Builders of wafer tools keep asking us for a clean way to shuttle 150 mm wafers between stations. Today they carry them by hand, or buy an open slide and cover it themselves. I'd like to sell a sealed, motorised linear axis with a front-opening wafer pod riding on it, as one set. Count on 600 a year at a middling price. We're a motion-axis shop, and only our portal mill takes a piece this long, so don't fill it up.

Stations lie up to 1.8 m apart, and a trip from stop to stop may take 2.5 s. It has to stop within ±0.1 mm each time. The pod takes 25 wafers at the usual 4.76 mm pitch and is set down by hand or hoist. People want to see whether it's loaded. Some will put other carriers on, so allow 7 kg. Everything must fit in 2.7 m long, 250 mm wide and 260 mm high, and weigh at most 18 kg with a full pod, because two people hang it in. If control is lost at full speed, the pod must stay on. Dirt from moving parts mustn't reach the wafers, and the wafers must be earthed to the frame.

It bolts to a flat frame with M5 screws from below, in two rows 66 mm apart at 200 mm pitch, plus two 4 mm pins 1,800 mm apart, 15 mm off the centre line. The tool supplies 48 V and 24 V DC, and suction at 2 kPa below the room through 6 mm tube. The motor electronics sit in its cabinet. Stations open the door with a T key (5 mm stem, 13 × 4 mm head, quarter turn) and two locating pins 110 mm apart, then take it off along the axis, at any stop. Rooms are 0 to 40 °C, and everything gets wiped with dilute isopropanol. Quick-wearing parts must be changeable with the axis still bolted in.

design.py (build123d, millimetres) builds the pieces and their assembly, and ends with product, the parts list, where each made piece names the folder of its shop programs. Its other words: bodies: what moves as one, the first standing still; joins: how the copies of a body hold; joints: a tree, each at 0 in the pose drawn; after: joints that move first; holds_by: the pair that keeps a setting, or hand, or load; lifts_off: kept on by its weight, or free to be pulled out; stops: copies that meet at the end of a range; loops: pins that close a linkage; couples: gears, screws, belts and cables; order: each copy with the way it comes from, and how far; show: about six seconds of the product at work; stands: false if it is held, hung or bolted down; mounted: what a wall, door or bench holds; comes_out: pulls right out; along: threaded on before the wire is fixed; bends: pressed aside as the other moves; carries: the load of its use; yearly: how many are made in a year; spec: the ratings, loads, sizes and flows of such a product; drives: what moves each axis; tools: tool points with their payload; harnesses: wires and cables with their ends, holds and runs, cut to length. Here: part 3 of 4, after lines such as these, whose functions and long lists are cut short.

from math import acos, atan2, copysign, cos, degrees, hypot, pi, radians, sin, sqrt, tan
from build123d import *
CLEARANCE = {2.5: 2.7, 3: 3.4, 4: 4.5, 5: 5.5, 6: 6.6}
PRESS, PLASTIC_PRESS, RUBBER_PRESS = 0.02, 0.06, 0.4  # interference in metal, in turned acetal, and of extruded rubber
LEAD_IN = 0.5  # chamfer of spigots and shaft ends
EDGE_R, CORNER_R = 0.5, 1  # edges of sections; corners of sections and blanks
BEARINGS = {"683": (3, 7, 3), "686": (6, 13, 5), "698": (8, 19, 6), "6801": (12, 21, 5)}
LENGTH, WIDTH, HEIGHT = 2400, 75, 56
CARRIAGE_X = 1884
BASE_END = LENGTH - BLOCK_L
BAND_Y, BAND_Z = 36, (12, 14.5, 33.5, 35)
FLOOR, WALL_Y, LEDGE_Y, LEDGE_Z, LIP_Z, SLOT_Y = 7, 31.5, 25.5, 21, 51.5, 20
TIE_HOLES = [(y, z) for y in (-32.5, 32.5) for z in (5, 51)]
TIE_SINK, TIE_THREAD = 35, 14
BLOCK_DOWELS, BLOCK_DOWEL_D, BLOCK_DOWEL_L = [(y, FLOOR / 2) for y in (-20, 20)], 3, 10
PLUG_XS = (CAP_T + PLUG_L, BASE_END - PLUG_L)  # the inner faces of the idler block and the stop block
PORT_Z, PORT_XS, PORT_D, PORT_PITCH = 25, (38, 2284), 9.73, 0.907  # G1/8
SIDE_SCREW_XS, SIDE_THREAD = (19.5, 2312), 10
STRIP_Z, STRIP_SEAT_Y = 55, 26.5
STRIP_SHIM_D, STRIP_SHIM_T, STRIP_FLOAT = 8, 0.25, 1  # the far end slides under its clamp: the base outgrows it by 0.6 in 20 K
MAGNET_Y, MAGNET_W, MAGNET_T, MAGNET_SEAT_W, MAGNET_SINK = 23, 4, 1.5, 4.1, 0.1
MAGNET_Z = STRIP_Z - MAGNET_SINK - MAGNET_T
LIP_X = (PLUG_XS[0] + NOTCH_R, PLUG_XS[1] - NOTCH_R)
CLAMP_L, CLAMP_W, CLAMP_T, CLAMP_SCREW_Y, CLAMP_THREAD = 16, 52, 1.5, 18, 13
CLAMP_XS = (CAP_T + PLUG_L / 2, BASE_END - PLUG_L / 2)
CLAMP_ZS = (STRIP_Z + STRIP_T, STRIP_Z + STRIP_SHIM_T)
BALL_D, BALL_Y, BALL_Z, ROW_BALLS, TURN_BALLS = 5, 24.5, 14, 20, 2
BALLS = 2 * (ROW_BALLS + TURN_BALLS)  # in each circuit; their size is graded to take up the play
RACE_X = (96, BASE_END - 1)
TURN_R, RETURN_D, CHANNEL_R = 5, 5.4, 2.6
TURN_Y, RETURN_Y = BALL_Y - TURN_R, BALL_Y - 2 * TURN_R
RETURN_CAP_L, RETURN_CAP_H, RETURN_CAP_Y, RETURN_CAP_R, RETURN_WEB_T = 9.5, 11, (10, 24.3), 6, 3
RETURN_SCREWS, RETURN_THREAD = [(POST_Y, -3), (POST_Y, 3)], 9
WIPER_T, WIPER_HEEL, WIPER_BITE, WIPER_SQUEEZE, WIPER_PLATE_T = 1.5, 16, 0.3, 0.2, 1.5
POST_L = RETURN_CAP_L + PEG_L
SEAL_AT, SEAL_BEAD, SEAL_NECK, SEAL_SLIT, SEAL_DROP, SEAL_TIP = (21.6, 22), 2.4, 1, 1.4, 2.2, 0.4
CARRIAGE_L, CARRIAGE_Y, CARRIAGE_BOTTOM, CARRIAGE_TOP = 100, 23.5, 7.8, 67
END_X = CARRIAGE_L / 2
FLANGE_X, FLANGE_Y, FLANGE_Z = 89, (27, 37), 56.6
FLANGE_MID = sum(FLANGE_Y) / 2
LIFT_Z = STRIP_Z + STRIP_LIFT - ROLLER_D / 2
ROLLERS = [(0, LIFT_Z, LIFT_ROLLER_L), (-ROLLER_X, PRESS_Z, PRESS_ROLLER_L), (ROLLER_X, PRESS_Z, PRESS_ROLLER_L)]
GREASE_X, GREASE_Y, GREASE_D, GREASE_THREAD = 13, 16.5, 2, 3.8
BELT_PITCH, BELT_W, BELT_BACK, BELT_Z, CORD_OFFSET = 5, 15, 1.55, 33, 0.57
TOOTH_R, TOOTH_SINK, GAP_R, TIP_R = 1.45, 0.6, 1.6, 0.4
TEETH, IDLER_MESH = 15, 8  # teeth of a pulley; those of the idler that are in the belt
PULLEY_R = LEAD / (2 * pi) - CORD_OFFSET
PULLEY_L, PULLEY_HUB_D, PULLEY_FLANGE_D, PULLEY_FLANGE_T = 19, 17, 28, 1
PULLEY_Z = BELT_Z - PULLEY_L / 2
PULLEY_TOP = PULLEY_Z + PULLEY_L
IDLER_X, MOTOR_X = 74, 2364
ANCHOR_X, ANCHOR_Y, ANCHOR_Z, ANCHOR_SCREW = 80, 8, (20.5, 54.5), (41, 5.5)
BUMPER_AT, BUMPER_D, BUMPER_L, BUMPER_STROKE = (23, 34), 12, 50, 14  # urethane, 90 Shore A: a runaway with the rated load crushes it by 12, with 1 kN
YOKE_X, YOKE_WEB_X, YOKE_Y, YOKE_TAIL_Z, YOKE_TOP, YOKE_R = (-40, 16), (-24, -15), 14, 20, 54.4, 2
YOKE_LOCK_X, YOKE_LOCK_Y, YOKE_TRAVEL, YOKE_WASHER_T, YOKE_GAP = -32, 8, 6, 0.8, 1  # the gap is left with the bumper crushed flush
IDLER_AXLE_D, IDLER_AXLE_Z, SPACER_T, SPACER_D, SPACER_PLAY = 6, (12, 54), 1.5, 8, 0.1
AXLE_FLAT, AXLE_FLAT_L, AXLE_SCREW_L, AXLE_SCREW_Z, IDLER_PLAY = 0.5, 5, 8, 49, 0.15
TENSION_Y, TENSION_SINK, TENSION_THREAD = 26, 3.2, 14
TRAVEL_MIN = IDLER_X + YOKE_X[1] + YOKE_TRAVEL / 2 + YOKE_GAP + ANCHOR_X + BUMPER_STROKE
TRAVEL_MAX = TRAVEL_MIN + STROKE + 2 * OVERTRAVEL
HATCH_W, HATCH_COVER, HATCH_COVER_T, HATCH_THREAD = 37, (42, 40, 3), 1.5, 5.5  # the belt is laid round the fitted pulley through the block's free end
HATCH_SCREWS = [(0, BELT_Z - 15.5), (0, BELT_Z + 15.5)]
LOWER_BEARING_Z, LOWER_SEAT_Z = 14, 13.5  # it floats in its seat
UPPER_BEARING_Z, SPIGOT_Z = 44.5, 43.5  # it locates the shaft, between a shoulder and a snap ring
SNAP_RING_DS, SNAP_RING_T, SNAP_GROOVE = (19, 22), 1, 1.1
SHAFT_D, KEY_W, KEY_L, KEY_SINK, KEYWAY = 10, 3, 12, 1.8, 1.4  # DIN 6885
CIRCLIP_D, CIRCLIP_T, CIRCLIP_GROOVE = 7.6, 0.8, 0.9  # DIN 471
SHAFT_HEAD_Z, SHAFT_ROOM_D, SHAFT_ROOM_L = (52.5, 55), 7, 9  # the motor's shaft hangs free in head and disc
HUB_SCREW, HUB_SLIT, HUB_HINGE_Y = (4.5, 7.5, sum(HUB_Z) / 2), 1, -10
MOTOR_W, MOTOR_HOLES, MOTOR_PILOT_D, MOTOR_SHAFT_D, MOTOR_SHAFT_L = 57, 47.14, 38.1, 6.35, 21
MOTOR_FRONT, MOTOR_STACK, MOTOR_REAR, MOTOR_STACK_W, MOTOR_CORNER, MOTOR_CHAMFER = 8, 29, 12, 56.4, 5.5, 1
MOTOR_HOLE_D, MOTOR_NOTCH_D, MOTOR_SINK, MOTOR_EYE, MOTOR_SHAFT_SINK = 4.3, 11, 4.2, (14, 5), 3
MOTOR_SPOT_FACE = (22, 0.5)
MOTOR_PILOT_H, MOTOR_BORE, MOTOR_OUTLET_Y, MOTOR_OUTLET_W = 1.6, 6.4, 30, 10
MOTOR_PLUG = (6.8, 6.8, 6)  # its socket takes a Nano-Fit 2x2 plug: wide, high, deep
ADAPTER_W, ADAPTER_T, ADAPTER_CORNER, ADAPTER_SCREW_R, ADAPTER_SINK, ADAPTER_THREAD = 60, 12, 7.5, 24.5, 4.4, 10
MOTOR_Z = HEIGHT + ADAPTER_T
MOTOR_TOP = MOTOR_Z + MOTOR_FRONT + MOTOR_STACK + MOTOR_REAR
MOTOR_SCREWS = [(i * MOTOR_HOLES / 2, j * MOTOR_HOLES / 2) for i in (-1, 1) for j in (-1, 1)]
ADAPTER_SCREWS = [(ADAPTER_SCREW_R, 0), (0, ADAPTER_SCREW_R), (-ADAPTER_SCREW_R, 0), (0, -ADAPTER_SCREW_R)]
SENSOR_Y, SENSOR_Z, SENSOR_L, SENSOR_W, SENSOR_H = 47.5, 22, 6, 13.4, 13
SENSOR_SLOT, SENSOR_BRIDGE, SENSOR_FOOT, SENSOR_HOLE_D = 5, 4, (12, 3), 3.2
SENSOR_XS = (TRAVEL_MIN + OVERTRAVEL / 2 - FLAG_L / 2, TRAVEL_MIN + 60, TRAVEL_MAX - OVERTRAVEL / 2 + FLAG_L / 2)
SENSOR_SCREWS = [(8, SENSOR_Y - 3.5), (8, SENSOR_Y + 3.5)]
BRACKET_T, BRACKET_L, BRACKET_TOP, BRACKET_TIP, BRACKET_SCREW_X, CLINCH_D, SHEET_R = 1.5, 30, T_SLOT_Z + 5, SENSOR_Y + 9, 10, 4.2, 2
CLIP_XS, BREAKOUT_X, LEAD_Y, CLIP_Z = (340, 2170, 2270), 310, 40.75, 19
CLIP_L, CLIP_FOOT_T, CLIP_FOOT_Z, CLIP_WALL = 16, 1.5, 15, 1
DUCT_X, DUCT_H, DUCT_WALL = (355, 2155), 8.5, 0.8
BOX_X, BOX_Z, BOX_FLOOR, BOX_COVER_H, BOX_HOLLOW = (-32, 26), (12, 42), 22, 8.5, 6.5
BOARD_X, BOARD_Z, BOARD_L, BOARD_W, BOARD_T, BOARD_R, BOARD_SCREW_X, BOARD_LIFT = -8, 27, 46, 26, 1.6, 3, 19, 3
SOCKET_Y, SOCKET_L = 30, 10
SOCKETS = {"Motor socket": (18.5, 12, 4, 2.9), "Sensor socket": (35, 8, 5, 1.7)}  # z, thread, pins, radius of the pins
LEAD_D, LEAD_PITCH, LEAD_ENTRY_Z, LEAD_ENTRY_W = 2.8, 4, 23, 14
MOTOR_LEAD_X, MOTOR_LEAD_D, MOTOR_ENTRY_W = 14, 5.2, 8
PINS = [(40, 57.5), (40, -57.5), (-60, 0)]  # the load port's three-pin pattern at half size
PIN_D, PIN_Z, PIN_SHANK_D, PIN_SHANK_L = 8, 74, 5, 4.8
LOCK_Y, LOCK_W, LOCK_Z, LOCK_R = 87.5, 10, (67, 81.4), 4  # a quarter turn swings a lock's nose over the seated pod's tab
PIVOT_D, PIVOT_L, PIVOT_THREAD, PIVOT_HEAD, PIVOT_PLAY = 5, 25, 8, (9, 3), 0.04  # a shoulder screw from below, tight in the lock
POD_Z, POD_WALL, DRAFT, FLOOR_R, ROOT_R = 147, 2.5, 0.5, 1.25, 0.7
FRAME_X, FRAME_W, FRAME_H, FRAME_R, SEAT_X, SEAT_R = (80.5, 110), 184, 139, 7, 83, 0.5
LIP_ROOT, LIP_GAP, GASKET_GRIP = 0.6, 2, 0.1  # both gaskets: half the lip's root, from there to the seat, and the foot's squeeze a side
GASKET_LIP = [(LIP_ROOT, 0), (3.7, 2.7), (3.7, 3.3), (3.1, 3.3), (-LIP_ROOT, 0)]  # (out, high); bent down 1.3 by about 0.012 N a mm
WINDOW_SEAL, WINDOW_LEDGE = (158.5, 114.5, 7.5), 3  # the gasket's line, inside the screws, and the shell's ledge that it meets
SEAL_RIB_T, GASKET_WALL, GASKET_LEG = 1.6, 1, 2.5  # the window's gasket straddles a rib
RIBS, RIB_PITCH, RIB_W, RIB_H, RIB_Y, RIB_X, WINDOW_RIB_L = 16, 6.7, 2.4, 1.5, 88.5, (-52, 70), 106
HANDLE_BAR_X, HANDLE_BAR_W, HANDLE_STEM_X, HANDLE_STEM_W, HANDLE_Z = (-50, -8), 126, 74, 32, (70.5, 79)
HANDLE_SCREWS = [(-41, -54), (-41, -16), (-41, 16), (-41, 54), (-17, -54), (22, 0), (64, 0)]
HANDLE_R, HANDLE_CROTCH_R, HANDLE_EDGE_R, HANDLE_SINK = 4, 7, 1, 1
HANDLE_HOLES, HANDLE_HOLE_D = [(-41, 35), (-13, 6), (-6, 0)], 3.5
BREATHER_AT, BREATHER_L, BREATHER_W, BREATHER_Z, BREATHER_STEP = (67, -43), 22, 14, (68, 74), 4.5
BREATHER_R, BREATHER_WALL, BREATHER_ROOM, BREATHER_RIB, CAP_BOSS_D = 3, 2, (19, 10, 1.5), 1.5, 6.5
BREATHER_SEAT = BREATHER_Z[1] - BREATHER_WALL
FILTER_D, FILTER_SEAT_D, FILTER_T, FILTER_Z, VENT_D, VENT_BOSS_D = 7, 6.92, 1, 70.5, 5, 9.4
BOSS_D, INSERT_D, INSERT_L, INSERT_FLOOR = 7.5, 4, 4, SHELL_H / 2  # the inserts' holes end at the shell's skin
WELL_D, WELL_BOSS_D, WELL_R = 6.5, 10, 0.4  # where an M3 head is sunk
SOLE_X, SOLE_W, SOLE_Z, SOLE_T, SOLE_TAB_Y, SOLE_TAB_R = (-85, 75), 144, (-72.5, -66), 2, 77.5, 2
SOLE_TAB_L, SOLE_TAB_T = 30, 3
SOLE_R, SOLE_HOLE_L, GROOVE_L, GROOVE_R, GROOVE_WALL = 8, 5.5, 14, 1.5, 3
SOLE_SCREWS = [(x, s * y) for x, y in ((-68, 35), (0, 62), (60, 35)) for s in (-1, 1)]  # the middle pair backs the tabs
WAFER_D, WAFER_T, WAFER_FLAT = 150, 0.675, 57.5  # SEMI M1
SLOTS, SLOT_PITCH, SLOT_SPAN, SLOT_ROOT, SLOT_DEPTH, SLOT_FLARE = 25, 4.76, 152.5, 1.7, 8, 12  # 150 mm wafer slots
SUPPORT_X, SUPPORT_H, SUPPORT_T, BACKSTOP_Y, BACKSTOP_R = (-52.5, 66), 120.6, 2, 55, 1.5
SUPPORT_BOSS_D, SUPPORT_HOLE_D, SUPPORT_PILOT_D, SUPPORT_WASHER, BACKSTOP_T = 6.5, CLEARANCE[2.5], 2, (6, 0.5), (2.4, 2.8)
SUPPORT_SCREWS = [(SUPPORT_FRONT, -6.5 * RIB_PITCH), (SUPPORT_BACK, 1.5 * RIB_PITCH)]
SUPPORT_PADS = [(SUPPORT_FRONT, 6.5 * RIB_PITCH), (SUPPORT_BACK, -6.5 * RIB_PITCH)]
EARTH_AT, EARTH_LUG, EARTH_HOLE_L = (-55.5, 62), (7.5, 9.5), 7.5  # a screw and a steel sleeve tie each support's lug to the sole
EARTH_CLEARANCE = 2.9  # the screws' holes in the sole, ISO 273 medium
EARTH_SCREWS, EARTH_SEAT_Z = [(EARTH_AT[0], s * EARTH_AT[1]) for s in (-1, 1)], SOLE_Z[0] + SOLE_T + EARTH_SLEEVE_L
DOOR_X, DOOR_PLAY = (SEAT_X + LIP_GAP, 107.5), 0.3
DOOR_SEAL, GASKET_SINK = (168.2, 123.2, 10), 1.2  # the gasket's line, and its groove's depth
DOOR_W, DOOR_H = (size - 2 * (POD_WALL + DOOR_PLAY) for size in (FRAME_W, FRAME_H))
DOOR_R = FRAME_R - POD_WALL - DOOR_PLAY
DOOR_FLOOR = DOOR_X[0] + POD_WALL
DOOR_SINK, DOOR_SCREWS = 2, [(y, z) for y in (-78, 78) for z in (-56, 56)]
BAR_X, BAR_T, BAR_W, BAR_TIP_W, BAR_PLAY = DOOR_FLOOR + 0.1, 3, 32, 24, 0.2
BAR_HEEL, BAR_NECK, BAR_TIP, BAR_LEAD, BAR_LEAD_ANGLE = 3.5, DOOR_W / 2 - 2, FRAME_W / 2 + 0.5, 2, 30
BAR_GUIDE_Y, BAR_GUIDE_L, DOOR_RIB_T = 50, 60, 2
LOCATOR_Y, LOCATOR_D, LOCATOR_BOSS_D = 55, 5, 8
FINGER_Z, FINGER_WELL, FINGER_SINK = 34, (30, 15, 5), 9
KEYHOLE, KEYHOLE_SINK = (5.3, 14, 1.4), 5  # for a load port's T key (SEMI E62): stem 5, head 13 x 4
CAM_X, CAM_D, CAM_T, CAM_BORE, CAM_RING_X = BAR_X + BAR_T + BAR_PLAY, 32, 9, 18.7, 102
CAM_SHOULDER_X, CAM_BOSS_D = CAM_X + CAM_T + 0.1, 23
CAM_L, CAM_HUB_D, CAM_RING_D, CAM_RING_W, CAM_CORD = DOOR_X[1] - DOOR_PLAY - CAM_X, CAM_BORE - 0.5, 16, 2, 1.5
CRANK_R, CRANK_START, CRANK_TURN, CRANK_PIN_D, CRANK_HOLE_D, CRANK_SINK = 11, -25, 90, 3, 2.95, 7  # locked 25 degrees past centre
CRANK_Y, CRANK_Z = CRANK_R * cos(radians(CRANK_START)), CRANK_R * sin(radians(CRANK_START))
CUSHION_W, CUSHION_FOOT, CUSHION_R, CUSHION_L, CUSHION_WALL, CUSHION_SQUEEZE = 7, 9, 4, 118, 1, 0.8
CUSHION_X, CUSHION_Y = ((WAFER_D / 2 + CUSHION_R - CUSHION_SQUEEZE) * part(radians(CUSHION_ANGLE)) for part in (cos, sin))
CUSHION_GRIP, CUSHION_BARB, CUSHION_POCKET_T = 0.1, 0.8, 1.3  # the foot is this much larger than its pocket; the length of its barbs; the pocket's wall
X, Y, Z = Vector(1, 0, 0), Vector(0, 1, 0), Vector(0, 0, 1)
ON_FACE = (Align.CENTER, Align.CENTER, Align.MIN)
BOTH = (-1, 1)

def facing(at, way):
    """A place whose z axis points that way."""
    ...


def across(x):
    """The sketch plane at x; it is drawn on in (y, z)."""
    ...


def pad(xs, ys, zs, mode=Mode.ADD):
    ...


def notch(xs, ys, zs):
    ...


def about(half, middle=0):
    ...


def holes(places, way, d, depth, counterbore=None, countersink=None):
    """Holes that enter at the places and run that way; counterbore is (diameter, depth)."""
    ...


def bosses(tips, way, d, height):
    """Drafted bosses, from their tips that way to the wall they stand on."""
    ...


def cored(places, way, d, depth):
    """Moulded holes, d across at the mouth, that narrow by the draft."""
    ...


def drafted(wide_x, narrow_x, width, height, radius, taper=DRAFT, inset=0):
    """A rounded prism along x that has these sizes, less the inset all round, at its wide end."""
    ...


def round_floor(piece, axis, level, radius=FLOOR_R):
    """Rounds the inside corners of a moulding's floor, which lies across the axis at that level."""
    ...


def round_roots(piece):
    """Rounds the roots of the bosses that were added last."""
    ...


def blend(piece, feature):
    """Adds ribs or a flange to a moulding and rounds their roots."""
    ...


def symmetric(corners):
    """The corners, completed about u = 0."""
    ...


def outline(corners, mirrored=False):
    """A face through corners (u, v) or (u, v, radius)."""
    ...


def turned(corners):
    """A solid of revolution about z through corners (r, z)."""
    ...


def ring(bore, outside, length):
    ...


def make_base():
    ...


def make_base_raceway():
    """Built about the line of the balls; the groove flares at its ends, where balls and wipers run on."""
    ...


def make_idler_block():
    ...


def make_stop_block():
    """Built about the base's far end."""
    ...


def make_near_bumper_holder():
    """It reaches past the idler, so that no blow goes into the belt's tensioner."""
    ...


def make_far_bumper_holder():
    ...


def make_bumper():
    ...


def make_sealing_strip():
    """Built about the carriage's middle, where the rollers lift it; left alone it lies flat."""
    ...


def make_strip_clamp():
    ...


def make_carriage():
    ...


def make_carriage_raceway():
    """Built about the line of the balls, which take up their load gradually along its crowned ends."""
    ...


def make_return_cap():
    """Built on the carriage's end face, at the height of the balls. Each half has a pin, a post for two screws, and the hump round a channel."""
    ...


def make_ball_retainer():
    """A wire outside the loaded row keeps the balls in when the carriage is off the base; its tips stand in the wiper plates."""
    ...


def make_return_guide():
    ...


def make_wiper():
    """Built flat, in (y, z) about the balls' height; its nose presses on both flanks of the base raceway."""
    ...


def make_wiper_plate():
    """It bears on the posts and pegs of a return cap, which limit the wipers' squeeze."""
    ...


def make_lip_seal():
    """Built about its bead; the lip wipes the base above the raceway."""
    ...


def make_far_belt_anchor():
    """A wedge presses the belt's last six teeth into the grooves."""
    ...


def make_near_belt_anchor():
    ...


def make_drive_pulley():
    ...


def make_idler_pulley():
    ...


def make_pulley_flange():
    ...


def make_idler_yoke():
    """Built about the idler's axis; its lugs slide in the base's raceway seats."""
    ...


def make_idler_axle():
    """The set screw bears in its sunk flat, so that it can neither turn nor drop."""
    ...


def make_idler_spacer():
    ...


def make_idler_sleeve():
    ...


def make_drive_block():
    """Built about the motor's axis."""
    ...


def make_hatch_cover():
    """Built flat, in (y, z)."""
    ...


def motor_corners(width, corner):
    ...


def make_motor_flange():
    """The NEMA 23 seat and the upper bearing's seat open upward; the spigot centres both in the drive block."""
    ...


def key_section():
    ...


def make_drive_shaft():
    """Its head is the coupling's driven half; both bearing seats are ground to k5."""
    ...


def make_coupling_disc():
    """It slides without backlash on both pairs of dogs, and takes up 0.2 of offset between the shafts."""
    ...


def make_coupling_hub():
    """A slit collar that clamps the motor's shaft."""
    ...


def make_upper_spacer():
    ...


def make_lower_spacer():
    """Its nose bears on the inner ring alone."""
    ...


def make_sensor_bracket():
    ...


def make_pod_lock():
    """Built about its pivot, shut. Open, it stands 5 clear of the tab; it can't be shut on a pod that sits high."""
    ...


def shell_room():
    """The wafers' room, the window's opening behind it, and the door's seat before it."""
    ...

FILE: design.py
def lip_gasket(width, height, radius, foot):
    """The lip, led round a rounded rectangle; foot is the inner half of what carries it, as (out, high)."""
    with BuildPart() as gasket:
        with BuildLine():
            FilletPolyline((width / 2, 0), (width / 2, height / 2), (0, height / 2), radius=radius)
        with BuildSketch(Plane.XZ):
            add(outline([(width / 2 + out, high) for out, high in GASKET_LIP + symmetric(foot)]))
        sweep()
        mirror(about=Plane.XZ)
        mirror(about=Plane.YZ)
    return gasket.part


def make_window_gasket():
    """Its legs grip the window's rib; its lip bears on the shell's ledge, at the distance that the screws' spacers set."""
    inner, toe = GASKET_GRIP - SEAL_RIB_T / 2, -GASKET_WALL - GASKET_LEG
    return lip_gasket(*WINDOW_SEAL, [(inner - GASKET_WALL, 0), (inner - GASKET_WALL, toe), (inner, toe), (inner, -GASKET_WALL)])


def make_pod_handle():
    (back, front), (bottom, top) = HANDLE_BAR_X, HANDLE_Z
    with BuildPart() as handle:
        for inset, mode in ((0, Mode.ADD), (POD_WALL, Mode.SUBTRACT)):
            bar, stem, corner = HANDLE_BAR_W / 2 - inset, HANDLE_STEM_W / 2 - inset, HANDLE_R - inset
            with BuildSketch(Plane.XY.offset(bottom)):
                add(outline([(bar, back + inset, corner), (bar, front - inset, corner), (stem, front - inset, HANDLE_CROTCH_R + inset),
                             (stem, HANDLE_STEM_X - inset, corner)], mirrored=True), rotation=-90)
            extrude(amount=top - bottom - inset, taper=2 * DRAFT, mode=mode)
        fillet(handle.faces().sort_by(Axis.Z)[-1].edges(), HANDLE_EDGE_R)
        round_floor(handle, Axis.Z, top - POD_WALL, ROOT_R)
        holes([(*at, top) for at in HANDLE_SCREWS], -Z, WELL_D, HANDLE_SINK)
        round_floor(handle, Axis.Z, top - HANDLE_SINK, WELL_R)
        holes([(*at, top) for at in HANDLE_SCREWS], -Z, CLEARANCE[3], POD_WALL)
        holes([(*at, top) for at in HANDLE_HOLES], -Z, HANDLE_HOLE_D, POD_WALL)
    return handle.part


def make_breather_cap():
    bottom, top = BREATHER_Z
    with BuildPart() as cap:
        with BuildSketch(Plane.XY.offset(bottom)):
            RectangleRounded(BREATHER_L, BREATHER_W, BREATHER_R)
        extrude(amount=top - bottom, taper=2 * DRAFT)
        fillet(cap.faces().sort_by(Axis.Z)[-1].edges(), HANDLE_EDGE_R)
        with BuildSketch(Plane.XY.offset(bottom)):
            RectangleRounded(*BREATHER_ROOM)
        extrude(amount=BREATHER_SEAT - bottom, taper=2 * DRAFT, mode=Mode.SUBTRACT)
        round_floor(cap, Axis.Z, BREATHER_SEAT, ROOT_R)
        # A rib keeps the filter in its seat.
        pad(about(BREATHER_RIB / 2, BREATHER_STEP), about((BREATHER_W - BREATHER_WALL) / 2), (FILTER_Z + FILTER_T, top - BREATHER_WALL / 2))
        holes([(-BREATHER_STEP, 0, top)], -Z, CLEARANCE[3], BREATHER_WALL)
    return cap.part


def ridge(corners, length):
    """A section in (y, z) that stands on the sole, with drafted ends."""
    with BuildPart() as piece:
        with BuildSketch(Plane.XY.offset(SOLE_Z[0])):
            Rectangle(length, 2 * length)
        extrude(amount=length, taper=2 * DRAFT)
        with BuildSketch(Plane.YZ):
            add(outline(corners))
        extrude(amount=length, both=True, mode=Mode.INTERSECT)
    return piece.part


def make_coupling_plate():
    """The pod's sole, with a tab for each lock and two sets of three radial 90 degree grooves.

    For a station at the motor's end the pod is set down turned about, with its door toward the idler.
    """
    bottom, top = SOLE_Z
    apex = PIN_Z - POD_Z + PIN_D / sqrt(2)
    half = apex - bottom
    roof = ridge(symmetric([(half + GROOVE_WALL, bottom), (half + GROOVE_WALL - top + bottom, top)]), GROOVE_L + 2 * SOLE_T)
    groove = ridge([(-half, bottom), (half, bottom), (0, apex, GROOVE_R)], GROOVE_L)
    radial = [Rot(Z=turn) * Pos(x, y) * Rot(Z=degrees(atan2(y, x))) for turn in (0, 180) for x, y in PINS]
    with BuildPart() as plate:
        with BuildSketch(Plane.XY.offset(top)):
            with Locations((sum(SOLE_X) / 2, 0)):
                RectangleRounded(SOLE_X[1] - SOLE_X[0], SOLE_W, SOLE_R)
        extrude(amount=bottom - top, taper=-2 * DRAFT)
        with BuildSketch(Plane.XY.offset(top)):
            with Locations((sum(SOLE_X) / 2, 0)):
                RectangleRounded(SOLE_X[1] - SOLE_X[0] - 2 * SOLE_T, SOLE_W - 2 * SOLE_T, SOLE_R - SOLE_T)
        extrude(amount=bottom + SOLE_T - top, taper=2 * DRAFT, mode=Mode.SUBTRACT)
        add([at * roof for at in radial])
        round_floor(plate, Axis.Z, bottom + SOLE_T, ROOT_R)
        with BuildSketch(Plane.XY.offset(bottom)):
            RectangleRounded(SOLE_TAB_L, 2 * SOLE_TAB_Y, SOLE_TAB_R)
            Rectangle(SOLE_TAB_L, SOLE_W - SOLE_T, mode=Mode.SUBTRACT)
        extrude(amount=SOLE_TAB_T, taper=2 * DRAFT)
        fillet(plate.edges(Select.NEW).filter_by(Axis.X), ROOT_R)
        add([at * groove for at in radial], mode=Mode.SUBTRACT)
        holes([(*at, bottom) for at in SOLE_SCREWS], Z, CLEARANCE[3], SOLE_T)
        holes([(*at, bottom) for at in EARTH_SCREWS], Z, EARTH_CLEARANCE, SOLE_T)
    return plate.part


def slot_z(k):
    return (k - (SLOTS - 1) / 2) * SLOT_PITCH


def earth_lug():
    """It stands behind a support's back stop, and is cored out as far as its blind screw hole."""
    (x, y), (wide, high), back = EARTH_AT, EARTH_LUG, SLOT_SPAN / 2 + SUPPORT_T
    with BuildPart() as lug:
        for inset, end, mode in ((0, y - SUPPORT_BOSS_D / 2, Mode.ADD), (SUPPORT_T, y + SUPPORT_BOSS_D / 2, Mode.SUBTRACT)):
            with BuildSketch(Plane.XZ.offset(-back)):
                with Locations((x, EARTH_SEAT_Z + high / 2 - (back - y) * tan(radians(DRAFT)))):
                    Rectangle(wide - 2 * inset, high - 2 * inset)
            extrude(amount=back - end, taper=DRAFT, mode=mode)
        holes([(x, y, EARTH_SEAT_Z - LEAD_IN)], Z, SUPPORT_PILOT_D, EARTH_HOLE_L + LEAD_IN)
    return lug.part


def make_left_wafer_support():
    root, tip, back, end = SLOT_SPAN / 2, SLOT_SPAN / 2 - SLOT_DEPTH, SLOT_SPAN / 2 + SUPPORT_T, SUPPORT_H / 2
    fall, flare = SLOT_DEPTH * tan(radians(2 * DRAFT)), SLOT_DEPTH * tan(radians(SLOT_FLARE))
    low, high = about(SLOT_ROOT / 2)
    slot = outline([(tip, low - fall), (root, low, ROOT_R), (root, high, ROOT_R), (tip, high + flare)])
    last = slot_z(SLOTS - 1)
    with BuildPart() as support:
        with BuildSketch(across(SUPPORT_X[0])):
            add(outline([(back, -end), (tip, -end), (tip, last), (root, last), (root, end), (back, end)]))
            with GridLocations(0, SLOT_PITCH, 1, SLOTS):
                add(slot, mode=Mode.SUBTRACT)
        extrude(amount=SUPPORT_X[1] - SUPPORT_X[0])
        with BuildSketch():  # the back stop meets the wafers' rims with a round nose
            add(outline([(SUPPORT_X[0], back), (SUPPORT_X[0], BACKSTOP_Y),
                         (SUPPORT_X[0] + BACKSTOP_T[0], BACKSTOP_Y, BACKSTOP_R), (SUPPORT_X[0] + BACKSTOP_T[1], back)]))
        extrude(amount=end, both=True)
        with BuildSketch(Plane.XZ.offset(-back)):
            with Locations((sum(SUPPORT_X) / 2, 0)):
                Rectangle(SUPPORT_X[1] - SUPPORT_X[0], SUPPORT_H)
        extrude(amount=back - BACKSTOP_Y, taper=2 * DRAFT, mode=Mode.INTERSECT)
        bosses([(x, RIB_Y, z) for x, z in SUPPORT_SCREWS + SUPPORT_PADS], -Y, SUPPORT_BOSS_D, RIB_Y - back + 1)
        round_roots(support)
        add(earth_lug())
        add(shell_room(), mode=Mode.INTERSECT)
        holes([(x, RIB_Y, z) for x, z in SUPPORT_SCREWS + SUPPORT_PADS], -Y, SUPPORT_PILOT_D, RIB_Y - back)  # blind, so that no metal faces the wafers
    return support.part


def make_right_wafer_support():
    with BuildPart() as support:
        mirror(make_left_wafer_support(), about=Plane.XZ)
    return support.part


def door_room():
    return drafted(DOOR_X[1], DOOR_FLOOR, DOOR_W, DOOR_H, DOOR_R, inset=POD_WALL)

def make_pod_door():
    face, rim = DOOR_X
    seats = [(rim - DOOR_SINK, *at) for at in DOOR_SCREWS]
    with BuildPart() as door:
        add(drafted(rim, face, DOOR_W, DOOR_H, DOOR_R))
        add(door_room(), mode=Mode.SUBTRACT)
        bosses(seats, -X, BOSS_D, rim - DOOR_SINK - DOOR_FLOOR)
        cored(seats, -X, INSERT_D, rim - DOOR_SINK - DOOR_FLOOR)
        with BuildSketch(across(DOOR_FLOOR)):
            with GridLocations(2 * BAR_GUIDE_Y, BAR_W + 2 * BAR_PLAY + DOOR_RIB_T, 2, 2):
                SlotOverall(BAR_GUIDE_L, DOOR_RIB_T)
        extrude(amount=BAR_T)
        round_floor(door, Axis.X, DOOR_FLOOR)
        notch((DOOR_FLOOR, CAM_X), about(DOOR_W), about(BAR_W / 2 + BAR_PLAY))
        for y in about(CUSHION_Y):  # walls grip the wafer cushions
            blend(door, Pos(Y=y) * drafted(face + 1, face - CUSHION_FOOT, CUSHION_W, CUSHION_L, 0, inset=-CUSHION_POCKET_T))
        with BuildSketch(across(face - CUSHION_FOOT)):
            with GridLocations(2 * CUSHION_Y, 0, 2, 1):
                Rectangle(CUSHION_W - CUSHION_GRIP, CUSHION_L - CUSHION_GRIP)
        extrude(amount=CUSHION_FOOT, taper=DRAFT, mode=Mode.SUBTRACT)
        with BuildSketch(across(face)):  # the gasket's groove
            width, height, radius = DOOR_SEAL
            for out, mode in ((LIP_ROOT - GASKET_GRIP, Mode.ADD), (GASKET_GRIP - LIP_ROOT, Mode.SUBTRACT)):
                RectangleRounded(width + 2 * out, height + 2 * out, radius + out, mode=mode)
        extrude(amount=GASKET_SINK, mode=Mode.SUBTRACT)
    return door.part


def make_door_cover():
    """A T key passes its keyhole, turns the cam, and then carries the door by the wall that it has turned behind."""
    rim, face = DOOR_X[1], FRAME_X[1]
    with BuildPart() as cover:
        with BuildSketch(across(rim)):
            RectangleRounded(DOOR_W, DOOR_H, DOOR_R)
        extrude(amount=POD_WALL)
        bosses([(CAM_SHOULDER_X, 0, 0)], X, CAM_BOSS_D, face - CAM_SHOULDER_X - 1)
        round_roots(cover)
        bosses([(CAM_X, s * LOCATOR_Y, 0) for s in BOTH], X, LOCATOR_BOSS_D, face - CAM_X - 1)  # they keep the bars down; the station's pins enter their bores
        round_roots(cover)
        cored([(face, s * LOCATOR_Y, 0) for s in BOTH], -X, LOCATOR_D, rim - CAM_X + 0.5)
        cored([(CAM_SHOULDER_X, 0, 0)], X, CAM_BORE, rim - CAM_SHOULDER_X)
        chamfer(cover.edges(Select.LAST).group_by(Axis.X)[0], LEAD_IN)  # leads the O-ring in
        with BuildSketch(across(rim)):
            RectangleRounded(*KEYHOLE)
        extrude(amount=POD_WALL, mode=Mode.SUBTRACT)
        for z in about(FINGER_Z):  # wells for finger and thumb
            blend(cover, Pos(Z=z) * drafted(face - 1, rim - FINGER_SINK, *FINGER_WELL, inset=-DOOR_RIB_T))
            add(Pos(Z=z) * drafted(face, face - FINGER_SINK, *FINGER_WELL), mode=Mode.SUBTRACT)
        round_floor(cover, Axis.X, face - FINGER_SINK)
        bosses([(rim - DOOR_SINK, *at) for at in DOOR_SCREWS], X, WELL_BOSS_D, DOOR_SINK)
        holes([(face, *at) for at in DOOR_SCREWS], -X, CLEARANCE[3], POD_WALL + DOOR_SINK, counterbore=(WELL_D, DOOR_SINK))
    return cover.part


def make_door_gasket():
    """Its foot is pressed into the door's groove. The long lip follows the door as it backs onto its bars and bows."""
    return lip_gasket(*DOOR_SEAL, [(-LIP_ROOT, -GASKET_SINK)])


def make_latch_cam():
    """Built along z from the face that carries the crank pins."""
    hub, groove = CAM_HUB_D / 2, CAM_RING_D / 2
    low, high = about(CAM_RING_W / 2, CAM_RING_X - CAM_X)
    with BuildPart() as cam:
        with BuildSketch(Plane.XZ):
            add(outline([(0, 0), (CAM_D / 2, 0), (CAM_D / 2, CAM_T), (hub, CAM_T), (hub, low), (groove, low), (groove, high), (hub, high),
                         (hub, CAM_L - LEAD_IN), (hub - LEAD_IN, CAM_L), (0, CAM_L)]))
        revolve(axis=Axis.Z)
        with BuildSketch(Plane.XY.offset(CAM_L)):
            RectangleRounded(*KEYHOLE)
        extrude(amount=-KEYHOLE_SINK, mode=Mode.SUBTRACT)
        holes([(s * CRANK_Y, s * CRANK_Z, 0) for s in BOTH], Z, CRANK_HOLE_D, CRANK_SINK)
    return cam.part


def make_latch_bar():
    """Built flat; x runs from the cam's axis to the tip."""
    opened = CRANK_R * sin(radians(CRANK_START + CRANK_TURN))
    with BuildPart() as bar:
        with BuildSketch():
            add(outline([(BAR_W / 2, CRANK_Y - BAR_HEEL, CORNER_R), (BAR_W / 2, BAR_NECK),
                         (BAR_TIP_W / 2, BAR_NECK), (BAR_TIP_W / 2, BAR_TIP)], mirrored=True), rotation=-90)
            with Locations((CRANK_Y, (CRANK_Z + opened) / 2)):
                SlotOverall(opened - CRANK_Z + CRANK_PIN_D, CRANK_PIN_D + BAR_PLAY, rotation=90, mode=Mode.SUBTRACT)
        extrude(amount=BAR_T)
        top = bar.faces().sort_by(Axis.Z)[-1]
        chamfer(top.edges().sort_by(Axis.X)[-1], BAR_LEAD, angle=BAR_LEAD_ANGLE, reference=top)  # draws the door onto its gasket
    return bar.part


def make_wafer_cushion():
    """A soft tube on a hollow, barbed foot; it presses the wafers against their back stops."""
    side, sole, barb = CUSHION_W / 2, DOOR_X[0], DOOR_X[0] - CUSHION_FOOT / 2
    with BuildPart() as cushion:
        with BuildSketch():
            add(outline([(side, sole), (side, barb + CUSHION_BARB), (side + RUBBER_PRESS / 2, barb), (side, barb), (side, CUSHION_X)], mirrored=True), rotation=-90)
            with Locations((CUSHION_X, 0)):
                Circle(CUSHION_R)
                Circle(CUSHION_R - CUSHION_WALL, mode=Mode.SUBTRACT)
            with Locations((barb - CUSHION_WALL, 0)):
                RectangleRounded(CUSHION_FOOT - CUSHION_WALL, CUSHION_W - 3 * CUSHION_WALL, CORNER_R, mode=Mode.SUBTRACT)
        extrude(amount=CUSHION_L / 2, both=True)
    return cushion.part


# ---- Bought parts

CAP_HEADS = {2.5: (4.5, 2), 3: (5.5, 2.5), 4: (7, 3)}  # head diameter, key
SUNK_KEYS = {4: 2.5, 5: 3}


def socket_screw(d, length, head, key, depth):
    top = head[-1][1]
    with BuildPart() as screw:
        add(turned([(0, -length), (0.39 * d, -length), (d / 2, 0.12 * d - length), *head, (0, top)]))
        with BuildSketch(Plane.XY.offset(top)):
            RegularPolygon(key / 2, 6, major_radius=False)
        extrude(amount=-depth, mode=Mode.SUBTRACT)
    return screw.part


def make_cap_screw(d, length):
    head, key = CAP_HEADS[d]
    return socket_screw(d, length, [(d / 2, 0), (head / 2, 0), (head / 2, 0.9 * d), (0.45 * head, d)], key, 0.55 * d)


def make_button_screw(d, length):
    head, key = 1.9 * d, 2 * d / 3
    return socket_screw(d, length, [(d / 2, 0), (head / 2, 0), (head / 2, 0.1 * d), (0.36 * head, 0.46 * d, 0.7 * d), (0.62 * key, 0.55 * d)], key, 0.35 * d)


def make_flanged_screw():
    """ISO 7380-2 M6x12."""
    return socket_screw(6, 12, [(3, 0), (6.8, 0), (6.8, 1.2), (5, 1.2), (3.9, 2.8, 4), (2.5, 3.3)], 4, 2.1)


def make_sunk_screw(d, length):
    return socket_screw(d, length, [(d / 2, -0.62 * d), (1.12 * d, 0)], SUNK_KEYS[d], 0.44 * d)


def make_set_screw(d, length):
    return socket_screw(d, length, [(d / 2, 0)], d / 2, 0.39 * d)


def make_dowel(d, length):
    with BuildPart() as dowel:
        Cylinder(d / 2, length, align=ON_FACE)
        chamfer(dowel.edges().filter_by(GeomType.CIRCLE), d / 10)
    return dowel.part


def make_bearing(name):
    """Its inner and its outer ring."""
    bore, outside, width = BEARINGS[name]
    parting = bore + 0.32 * (outside - bore)
    return ring(bore, parting, width), ring(parting + 0.2, outside, width)


def make_key():
    with BuildPart() as key:
        extrude(key_section(), amount=KEY_W)
    return key.part


def make_circlip(bore, outside, thickness):
    with BuildPart() as clip:
        add(ring(bore, outside, thickness))
        notch((0, outside), about(bore / 10), (0, thickness))
    return clip.part


def make_grommet(width, wall, bore, count):
    """Slides into a notch of a wall that lies between z = 0 and wall."""
    with BuildPart() as grommet:
        pad(about(width / 2 + 1), about(BOX_HOLLOW / 2), (-1.5, wall + 1.5))
        for s in BOTH:
            notch((s * width / 2, s * width), about(BOX_HOLLOW), (0, wall))
        with GridLocations(LEAD_PITCH, 0, count, 1):
            Hole(bore / 2)
    return grommet.part


def make_clinch_nut():
    return turned([(1.5, -0.9), (CLINCH_D / 2, -0.9), (CLINCH_D / 2, 0), (3.15, 0), (3.15, 1.5), (1.5, 1.5)])


def make_slot_nut():
    with BuildPart() as nut:
        Box(5.5, 5.5, 1.8, align=ON_FACE)
        holes([(0, 0, 0)], Z, 3, 1.8)
    return nut.part


def belt_places():
    """Where each tooth stands on the belt's inner face, all the way round; x points outward."""
    span = MOTOR_X - IDLER_X
    wrap, steps = PolarLocations(PULLEY_R, TEETH, start_angle=90).local_locations, range(0, span, BELT_PITCH)
    clamped = [Pos(x + BELT_PITCH / 2, -PULLEY_R) * Rot(Z=-90) for x in steps]
    free = [Pos(span - x, PULLEY_R) * Rot(Z=90) for x in steps]
    return [*wrap[:IDLER_MESH], *clamped, *[Pos(X=span) * at for at in wrap[IDLER_MESH:]], *free]


def make_belt():
    """Built about the idler's axis."""
    # The belt is open, with its two ends inside the carriage; they are drawn joined
    span, tooth = MOTOR_X - IDLER_X, [(0, -TOOTH_R), (-TOOTH_SINK, -TOOTH_R), (-TOOTH_SINK - TOOTH_R, 0), (-TOOTH_SINK, TOOTH_R), (0, TOOTH_R)]
    teeth, edges = [[(at * Pos(corner)).position for corner in tooth] for at in belt_places()], []
    for (root, flank, tip, far_flank, far_root), following in zip(teeth, teeth[1:] + teeth[:1]):
        edges += [Edge.make_line(root, flank), Edge.make_three_point_arc(flank, tip, far_flank),
                  Edge.make_line(far_flank, far_root), Edge.make_line(far_root, following[0])]
    back = Pos(X=span / 2) * SlotCenterToCenter(span, 2 * (PULLEY_R + BELT_BACK))
    with BuildPart() as belt:
        extrude(Pos(Z=-BELT_W / 2) * Face(back.wire(), [Wire(edges)]), amount=BELT_W, dir=Z, clean=False)
    return belt.part


def motor_slice(width, corner, length):
    with BuildPart() as piece:
        with BuildSketch():
            add(outline(motor_corners(width, corner)))
        extrude(amount=length)
        holes([(0, 0, 0)], Z, MOTOR_BORE, length)
        holes([(*at, 0) for at in MOTOR_SCREWS], Z, MOTOR_HOLE_D, length)
    return piece.part


def make_motor_front_cap():
    with BuildPart() as cap:
        add(motor_slice(MOTOR_W, MOTOR_CORNER, MOTOR_FRONT))
        with Locations((0, 0, -MOTOR_PILOT_H)):
            add(ring(MOTOR_BORE, MOTOR_PILOT_D, MOTOR_PILOT_H))
        pad(about(MOTOR_OUTLET_W / 2, MOTOR_LEAD_X), (MOTOR_W / 2, MOTOR_OUTLET_Y), (0, MOTOR_FRONT))  # the windings' socket
        wide, high, deep = MOTOR_PLUG
        notch(about(wide / 2, MOTOR_LEAD_X), (MOTOR_OUTLET_Y - deep, MOTOR_OUTLET_Y), about(high / 2, MOTOR_FRONT / 2))
    return cap.part


def make_motor_stator():
    return motor_slice(MOTOR_STACK_W, MOTOR_CORNER, MOTOR_STACK)


def make_motor_rear_cap():
    with BuildPart() as cap:
        with BuildSketch():
            add(outline(motor_corners(MOTOR_W, MOTOR_CORNER)))
        extrude(amount=MOTOR_REAR)
        chamfer(cap.faces().sort_by(Axis.Z)[-1].edges(), MOTOR_CHAMFER)
        holes([(*at, MOTOR_REAR) for at in MOTOR_SCREWS], -Z, MOTOR_HOLE_D, MOTOR_REAR, counterbore=(MOTOR_NOTCH_D, MOTOR_SINK))
        holes([(0, 0, MOTOR_REAR)], -Z, MOTOR_BORE, MOTOR_REAR, counterbore=MOTOR_EYE)
        holes([(0, 0, MOTOR_REAR)], -Z, *MOTOR_SPOT_FACE)
    return cap.part


def make_motor_shaft():
    with BuildPart() as shaft:
        with Locations((0, 0, -MOTOR_SHAFT_L)):
            Cylinder(MOTOR_SHAFT_D / 2, MOTOR_SHAFT_L + MOTOR_TOP - MOTOR_Z - MOTOR_SHAFT_SINK, align=ON_FACE)
        chamfer(shaft.edges().filter_by(GeomType.CIRCLE), LEAD_IN)
    return shaft.part


def make_suction_fitting():
    """G1/8 push-in fitting for 6 mm tube, with an inner hexagon."""
    thread = WALL_Y - BAND_Y
    with BuildPart() as fitting:
        add(turned([(0, thread), (PORT_D / 2, thread), (PORT_D / 2, 0), (5.75, 0), (5.75, 15.5), (5.2, 16), (4.2, 16),
                    (4.2, 17), (4.9, 17), (4.9, 18.5), (3, 18.5), (3, 4), (0, 4)]))
        with BuildSketch(Plane.XY.offset(thread)):
            RegularPolygon(2.5, 6, major_radius=False)
        extrude(amount=4 - thread, mode=Mode.SUBTRACT)
    return fitting.part


def make_grease_nipple():
    with BuildPart() as nipple:
        add(turned([(0.5, -3), (1.5, -3), (1.5, 2.5), (1.9, 3.3), (1.2, 4.5), (0.5, 4.5)]))
        with BuildSketch():
            RegularPolygon(2, 6, major_radius=False)
            Circle(1, mode=Mode.SUBTRACT)
        extrude(amount=2)
    return nipple.part


def make_shoulder_screw():
    """Built on its shoulder."""
    shank, (head, high) = (PIVOT_D - PIVOT_PLAY) / 2, PIVOT_HEAD
    return socket_screw(4, PIVOT_THREAD, [(2, 0), (shank, 0), (shank, PIVOT_L), (head / 2, PIVOT_L), (head / 2, PIVOT_L + high, EDGE_R)], 3, 2)


def make_tapping_screw(length):
    """Size 2.5: a pan head with a cross recess, and a blunt tip."""
    with BuildPart() as screw:
        add(turned([(0, -length), (1, -length), (1.25, 0.3 - length), (1.25, 0), (2.5, 0), (2.5, 1.1), (1.6, 1.8), (0, 1.8)]))
        for long, wide in ((1.3, 0.3), (0.3, 1.3)):
            notch(about(long), about(wide), (0.6, 1.8))
    return screw.part


def make_sensor():
    """Slotted optical switch, built about its beam."""
    foot_l, foot_t = SENSOR_FOOT
    with BuildPart() as sensor:
        pad(about(SENSOR_L / 2), about(SENSOR_W / 2, SENSOR_Y), (SENSOR_Z, SENSOR_Z + SENSOR_H))
        pad((0, foot_l), about(SENSOR_W / 2, SENSOR_Y), (SENSOR_Z, SENSOR_Z + foot_t))
        notch(about(SENSOR_L / 2), about(SENSOR_SLOT / 2, SENSOR_Y), (SENSOR_Z + SENSOR_BRIDGE, SENSOR_Z + SENSOR_H))
        holes([(*at, SENSOR_Z) for at in SENSOR_SCREWS], Z, SENSOR_HOLE_D, foot_t)
    return sensor.part


def make_cable_clip():
    with BuildPart() as clip:
        with BuildSketch(Plane.YZ):
            with Locations((BAND_Y, CLIP_FOOT_Z)):
                Rectangle(CLIP_FOOT_T, CLIP_L, align=Align.MIN)
            with Locations((LEAD_Y, CLIP_Z)):
                Circle(LEAD_D + CLIP_WALL)
                Circle(LEAD_D, mode=Mode.SUBTRACT)
        extrude(amount=CLIP_L / 2, both=True)
    return clip.part


def make_cable_duct():
    """The leads are pressed in through the slit along its face."""
    depth = 2 * (LEAD_Y - BAND_Y)
    with BuildPart() as duct:
        with BuildSketch(across(DUCT_X[0])):
            with Locations((LEAD_Y, CLIP_Z)):
                RectangleRounded(depth, DUCT_H, 2 * DUCT_WALL)
                RectangleRounded(depth - 2 * DUCT_WALL, DUCT_H - 2 * DUCT_WALL, DUCT_WALL, mode=Mode.SUBTRACT)
                Rectangle(depth, DUCT_WALL, align=(Align.MIN, Align.CENTER), mode=Mode.SUBTRACT)
        extrude(amount=DUCT_X[1] - DUCT_X[0])
    return duct.part


def make_socket(name):
    """A panel plug with moulded-in leads, which are passed through its hole and turn with it as it is screwed in."""
    _, thread, pins, pin_r = SOCKETS[name]
    r = thread / 2
    with BuildPart() as socket:
        add(turned([(0, -SOCKET_L), (r, -SOCKET_L), (r, SOCKET_L), (r - 1, SOCKET_L), (r - 1, 3), (0, 3)]))
        with BuildSketch():
            RegularPolygon(r + 1, 6, major_radius=False)
        extrude(amount=3)
        with PolarLocations(pin_r, pins):
            Cylinder(0.4, 9, align=ON_FACE)
    return socket.part


def make_wafer():
    with BuildPart() as wafer:
        Cylinder(WAFER_D / 2, WAFER_T, align=ON_FACE)
        notch((-WAFER_D, -sqrt(WAFER_D**2 - WAFER_FLAT**2) / 2), about(WAFER_D), (0, WAFER_T))
    return wafer.part


def ball_circuit():
    """(x, y) of one circuit's balls: the loaded row, the far turn, the return row, the near turn."""
    half = []
    for k in range(BALLS // 2):
        s = (k - (ROW_BALLS - 1) / 2) * (CARRIAGE_L + pi * TURN_R) / (BALLS / 2)
        turn = max(s - END_X, 0) / TURN_R
        half.append((min(s, END_X) + TURN_R * sin(turn), TURN_R * cos(turn)))
    return [(s * x, TURN_Y + s * y) for s in (1, -1) for x, y in half]


def at_each(origin, piece, places, way=Z):
    return [origin * facing(at, way) * piece for at in places]


def both_ways(origin, piece, places, way):
    """places(s) gives the places of the copies that point s * way."""
    return [copy for s in BOTH for copy in at_each(origin, piece, places(s), s * way)]


if __name__ == "__main__":
    body, slide, idler, motor = Pos(), Pos(X=CARRIAGE_X), Pos(X=IDLER_X), Pos(X=MOTOR_X)
    pod = slide * Pos(Z=POD_Z)
    sensors = [Pos(X=x) for x in SENSOR_XS]
    circuits = [Pos(Z=BALL_Z) * Rot(X=angle) for angle in (0, 180)]
    m3_button, m3_plug, m5_sunk = make_button_screw(3, 6), make_set_screw(3, 3), make_sunk_screw(5, 12)
    insert = turned([(1.5, -INSERT_L), (INSERT_D / 2, -INSERT_L), (INSERT_D / 2, 0), (1.5, 0)])
    roller_inner, roller_outer = make_bearing("683")
    idler_inner, idler_outer = make_bearing("686")
    lower_inner, lower_outer = make_bearing("698")
    upper_inner, upper_outer = make_bearing("6801")
    base_raceway, carriage_raceway, return_cap, return_guide = make_base_raceway(), make_carriage_raceway(), make_return_cap(), make_return_guide()
    ball, lip_seal, bumper, pulley_flange, pod_lock = Sphere(BALL_D / 2), make_lip_seal(), make_bumper(), make_pulley_flange(), make_pod_lock()
    wiper, sensor, sensor_bracket, latch_bar, ball_retainer = make_wiper(), make_sensor(), make_sensor_bracket(), make_latch_bar(), make_ball_retainer()
    locks = [slide * Rot(Z=side) * Pos(Y=LOCK_Y) for side in (180, 0)]
    pivots = lambda z: [(0, s * LOCK_Y, z) for s in BOTH]
    roller_ends = lambda s: [(x, s * length / 2, z) for x, z, length in ROLLERS]
    return_screws = lambda s: [(s * (END_X + POST_L + WIPER_PLATE_T), t * y, BALL_Z + z) for t in BOTH for y, z in RETURN_SCREWS]
    idler_seats = [(0, 0, PULLEY_Z), (0, 0, PULLEY_TOP - BEARINGS["686"][2])]
    clamp_screws = [(x, s * CLAMP_SCREW_Y, z + CLAMP_T) for x, z in zip(CLAMP_XS, CLAMP_ZS) for s in BOTH]
    yoke_screws = [(YOKE_LOCK_X, s * YOKE_LOCK_Y, YOKE_TAIL_Z) for s in BOTH]
    bracket_xs = [x + s * BRACKET_SCREW_X for x in SENSOR_XS for s in BOTH]
    board_xs = about(BOARD_SCREW_X, BOARD_X)
    assembly = Compound(children=[
        body * make_base(),  # Base-1
        *[Pos(sum(RACE_X) / 2, 0, BALL_Z) * Rot(Z=side) * Pos(Y=BALL_Y) * base_raceway for side in (0, 180)],  # Base raceway
        *at_each(body, Box(LIP_X[1] - LIP_X[0], MAGNET_W, MAGNET_T), [(sum(LIP_X) / 2, s * MAGNET_Y, MAGNET_Z + MAGNET_T / 2) for s in BOTH]),  # Magnet strip
        body * make_idler_block(),  # Idler block-1
        Pos(X=BASE_END) * make_stop_block(),  # Stop block-1
        *both_ways(body, m5_sunk, lambda s: [(x, s * BAND_Y, PORT_Z) for x in SIDE_SCREW_XS], Y),  # Side screw
        facing((PLUG_XS[0], *BUMPER_AT), X) * make_near_bumper_holder(),  # Near bumper holder-1
        facing((PLUG_XS[1], *BUMPER_AT), -X) * make_far_bumper_holder(),  # Far bumper holder-1
        facing((TRAVEL_MIN - END_X, *BUMPER_AT), -X) * bumper,  # Bumper-1
        facing((TRAVEL_MAX + END_X, *BUMPER_AT), X) * bumper,  # Bumper-2
        *at_each(body, make_suction_fitting(), [(x, -BAND_Y, PORT_Z) for x in PORT_XS], -Y),  # Suction fitting
        slide * Pos(Z=STRIP_Z) * make_sealing_strip(),  # Sealing strip-1
        *at_each(body, ring(6.1, STRIP_SHIM_D, STRIP_SHIM_T), [(CLAMP_XS[1], s * CLAMP_SCREW_Y, STRIP_Z) for s in BOTH]),  # Strip shim
        *at_each(body, make_strip_clamp(), [(x, 0, z) for x, z in zip(CLAMP_XS, CLAMP_ZS)]),  # Strip clamp
        *at_each(body, make_flanged_screw(), clamp_screws),  # Strip screw

        idler * make_idler_yoke(),  # Idler yoke-1
        idler * Pos(Z=IDLER_AXLE_Z[0]) * make_idler_axle(),  # Idler axle-1
        idler * facing((0, IDLER_AXLE_D / 2 - AXLE_FLAT + AXLE_SCREW_L, AXLE_SCREW_Z), Y) * make_set_screw(4, AXLE_SCREW_L),  # Axle set screw-1
        *at_each(idler, make_idler_spacer(), [(0, 0, PULLEY_Z - SPACER_T), (0, 0, PULLEY_TOP)]),  # Idler spacer
        idler * Pos(Z=PULLEY_Z + BEARINGS["686"][2]) * make_idler_sleeve(),  # Idler sleeve-1
        *at_each(idler, idler_inner, idler_seats),  # Idler bearing inner ring
        *at_each(idler, idler_outer, idler_seats),  # Idler bearing outer ring
        idler * Pos(Z=PULLEY_Z) * make_idler_pulley(),  # Idler pulley-1
        *at_each(body, pulley_flange, [(x, 0, z) for x in (IDLER_X, MOTOR_X) for z in (PULLEY_Z, PULLEY_TOP - PULLEY_FLANGE_T)]),  # Pulley flange
        *at_each(body, make_cap_screw(3, 40), [(TENSION_SINK, s * TENSION_Y, BALL_Z) for s in BOTH], -X),  # Tension screw
        *at_each(idler, ring(4.3, 9, YOKE_WASHER_T), yoke_screws),  # Yoke washer
        *at_each(idler * Pos(Z=YOKE_WASHER_T), make_cap_screw(4, 20), yoke_screws),  # Yoke screw
        idler * Pos(Z=BELT_Z) * make_belt(),  # Timing belt-1

        motor * make_drive_block(),  # Drive block-1
        *at_each(body, make_dowel(BLOCK_DOWEL_D, BLOCK_DOWEL_L), [(BASE_END - BLOCK_DOWEL_L / 2, *at) for at in BLOCK_DOWELS], X),  # Block dowel
        *at_each(body, make_cap_screw(4, 55), [(LENGTH - TIE_SINK, *at) for at in TIE_HOLES], X),  # Block screw
        facing((LENGTH, 0, 0), X) * make_hatch_cover(),  # Hatch cover-1
        *at_each(body, m3_button, [(LENGTH + HATCH_COVER_T, *at) for at in HATCH_SCREWS], X),  # Hatch screw
        motor * make_motor_flange(),  # Motor flange-1
        *at_each(motor, make_cap_screw(4, 16), [(*at, MOTOR_Z - ADAPTER_SINK) for at in ADAPTER_SCREWS]),  # Flange screw
        motor * make_drive_shaft(),  # Drive shaft-1
        motor * Pos(Z=SHAFT_HEAD_Z[1]) * make_coupling_disc(),  # Coupling disc-1
        motor * make_coupling_hub(),  # Coupling hub-1
        motor * facing(HUB_SCREW, X) * make_cap_screw(3, 12),  # Hub screw-1
        motor * make_key(),  # Pulley key-1
        motor * Pos(Z=PULLEY_Z) * make_drive_pulley(),  # Drive pulley-1
        motor * Pos(Z=PULLEY_TOP) * make_upper_spacer(),  # Upper spacer-1
        motor * Pos(Z=LOWER_BEARING_Z + BEARINGS["698"][2]) * make_lower_spacer(),  # Lower spacer-1
        motor * Pos(Z=UPPER_BEARING_Z) * upper_inner,  # Upper bearing inner ring-1
        motor * Pos(Z=UPPER_BEARING_Z) * upper_outer,  # Upper bearing outer ring-1
        motor * Pos(Z=UPPER_BEARING_Z + BEARINGS["6801"][2]) * make_circlip(*SNAP_RING_DS, SNAP_RING_T),  # Snap ring-1
        motor * Pos(Z=LOWER_BEARING_Z) * lower_inner,  # Lower bearing inner ring-1
        motor * Pos(Z=LOWER_BEARING_Z) * lower_outer,  # Lower bearing outer ring-1
        motor * Pos(Z=LOWER_BEARING_Z - CIRCLIP_T) * make_circlip(CIRCLIP_D, CIRCLIP_D + 3, CIRCLIP_T),  # Circlip-1
        motor * Pos(Z=MOTOR_Z) * make_motor_front_cap(),  # Motor front cap-1
        motor * Pos(Z=MOTOR_Z + MOTOR_FRONT) * make_motor_stator(),  # Motor stator-1
        motor * Pos(Z=MOTOR_TOP - MOTOR_REAR) * make_motor_rear_cap(),  # Motor rear cap-1
        motor * Pos(Z=MOTOR_Z) * make_motor_shaft(),  # Motor shaft-1
        *at_each(motor, make_cap_screw(4, 55), [(*at, MOTOR_TOP - MOTOR_SINK) for at in MOTOR_SCREWS]),  # Motor screw

        slide * make_carriage(),  # Carriage-1
        *[slide * side * Pos(Y=BALL_Y) * carriage_raceway for side in circuits],  # Carriage raceway
        *[slide * side * Pos(*at) * ball for side in circuits for at in ball_circuit()],  # Ball
        *[slide * Rot(Z=end) * Pos(END_X, 0, BALL_Z) * return_cap for end in (180, 0)],  # Return cap
        *[slide * side * ball_retainer for side in circuits],  # Ball retainer

        *[slide * Rot(Z=end) * side * Pos(END_X, TURN_Y) * return_guide for end in (180, 0) for side in circuits],  # Return guide
        *[slide * Rot(Z=end) * side * facing((END_X + RETURN_CAP_L, 0, 0), X) * wiper for end in (180, 0) for side in circuits],  # Wiper
        *both_ways(slide, make_wiper_plate(), lambda s: [(s * (END_X + POST_L), 0, BALL_Z)], X),  # Wiper plate
        *both_ways(slide, make_cap_screw(2.5, 20), return_screws, X),  # Return cap screw
        *[slide * Rot(Z=side) * Pos(0, *SEAL_AT) * lip_seal for side in (0, 180)],  # Lip seal
        *at_each(slide, make_grease_nipple(), [(s * GREASE_X, s * FLANGE_MID, CARRIAGE_TOP) for s in BOTH]),  # Grease nipple
        *both_ways(slide, m3_plug, lambda s: [(s * GREASE_X, s * FLANGE_Y[1], LIFT_Z)], Y),  # Grease plug
        *at_each(slide, m3_plug, [(s * GREASE_X, s * GREASE_Y, CARRIAGE_BOTTOM) for s in BOTH], -Z),  # Grease plug
        slide * make_near_belt_anchor(),  # Near belt anchor-1
        slide * make_far_belt_anchor(),  # Far belt anchor-1
        *at_each(slide, make_sunk_screw(4, 12), [(s * ANCHOR_SCREW[0], t * ANCHOR_SCREW[1], ANCHOR_Z[1]) for s in BOTH for t in BOTH]),  # Anchor screw
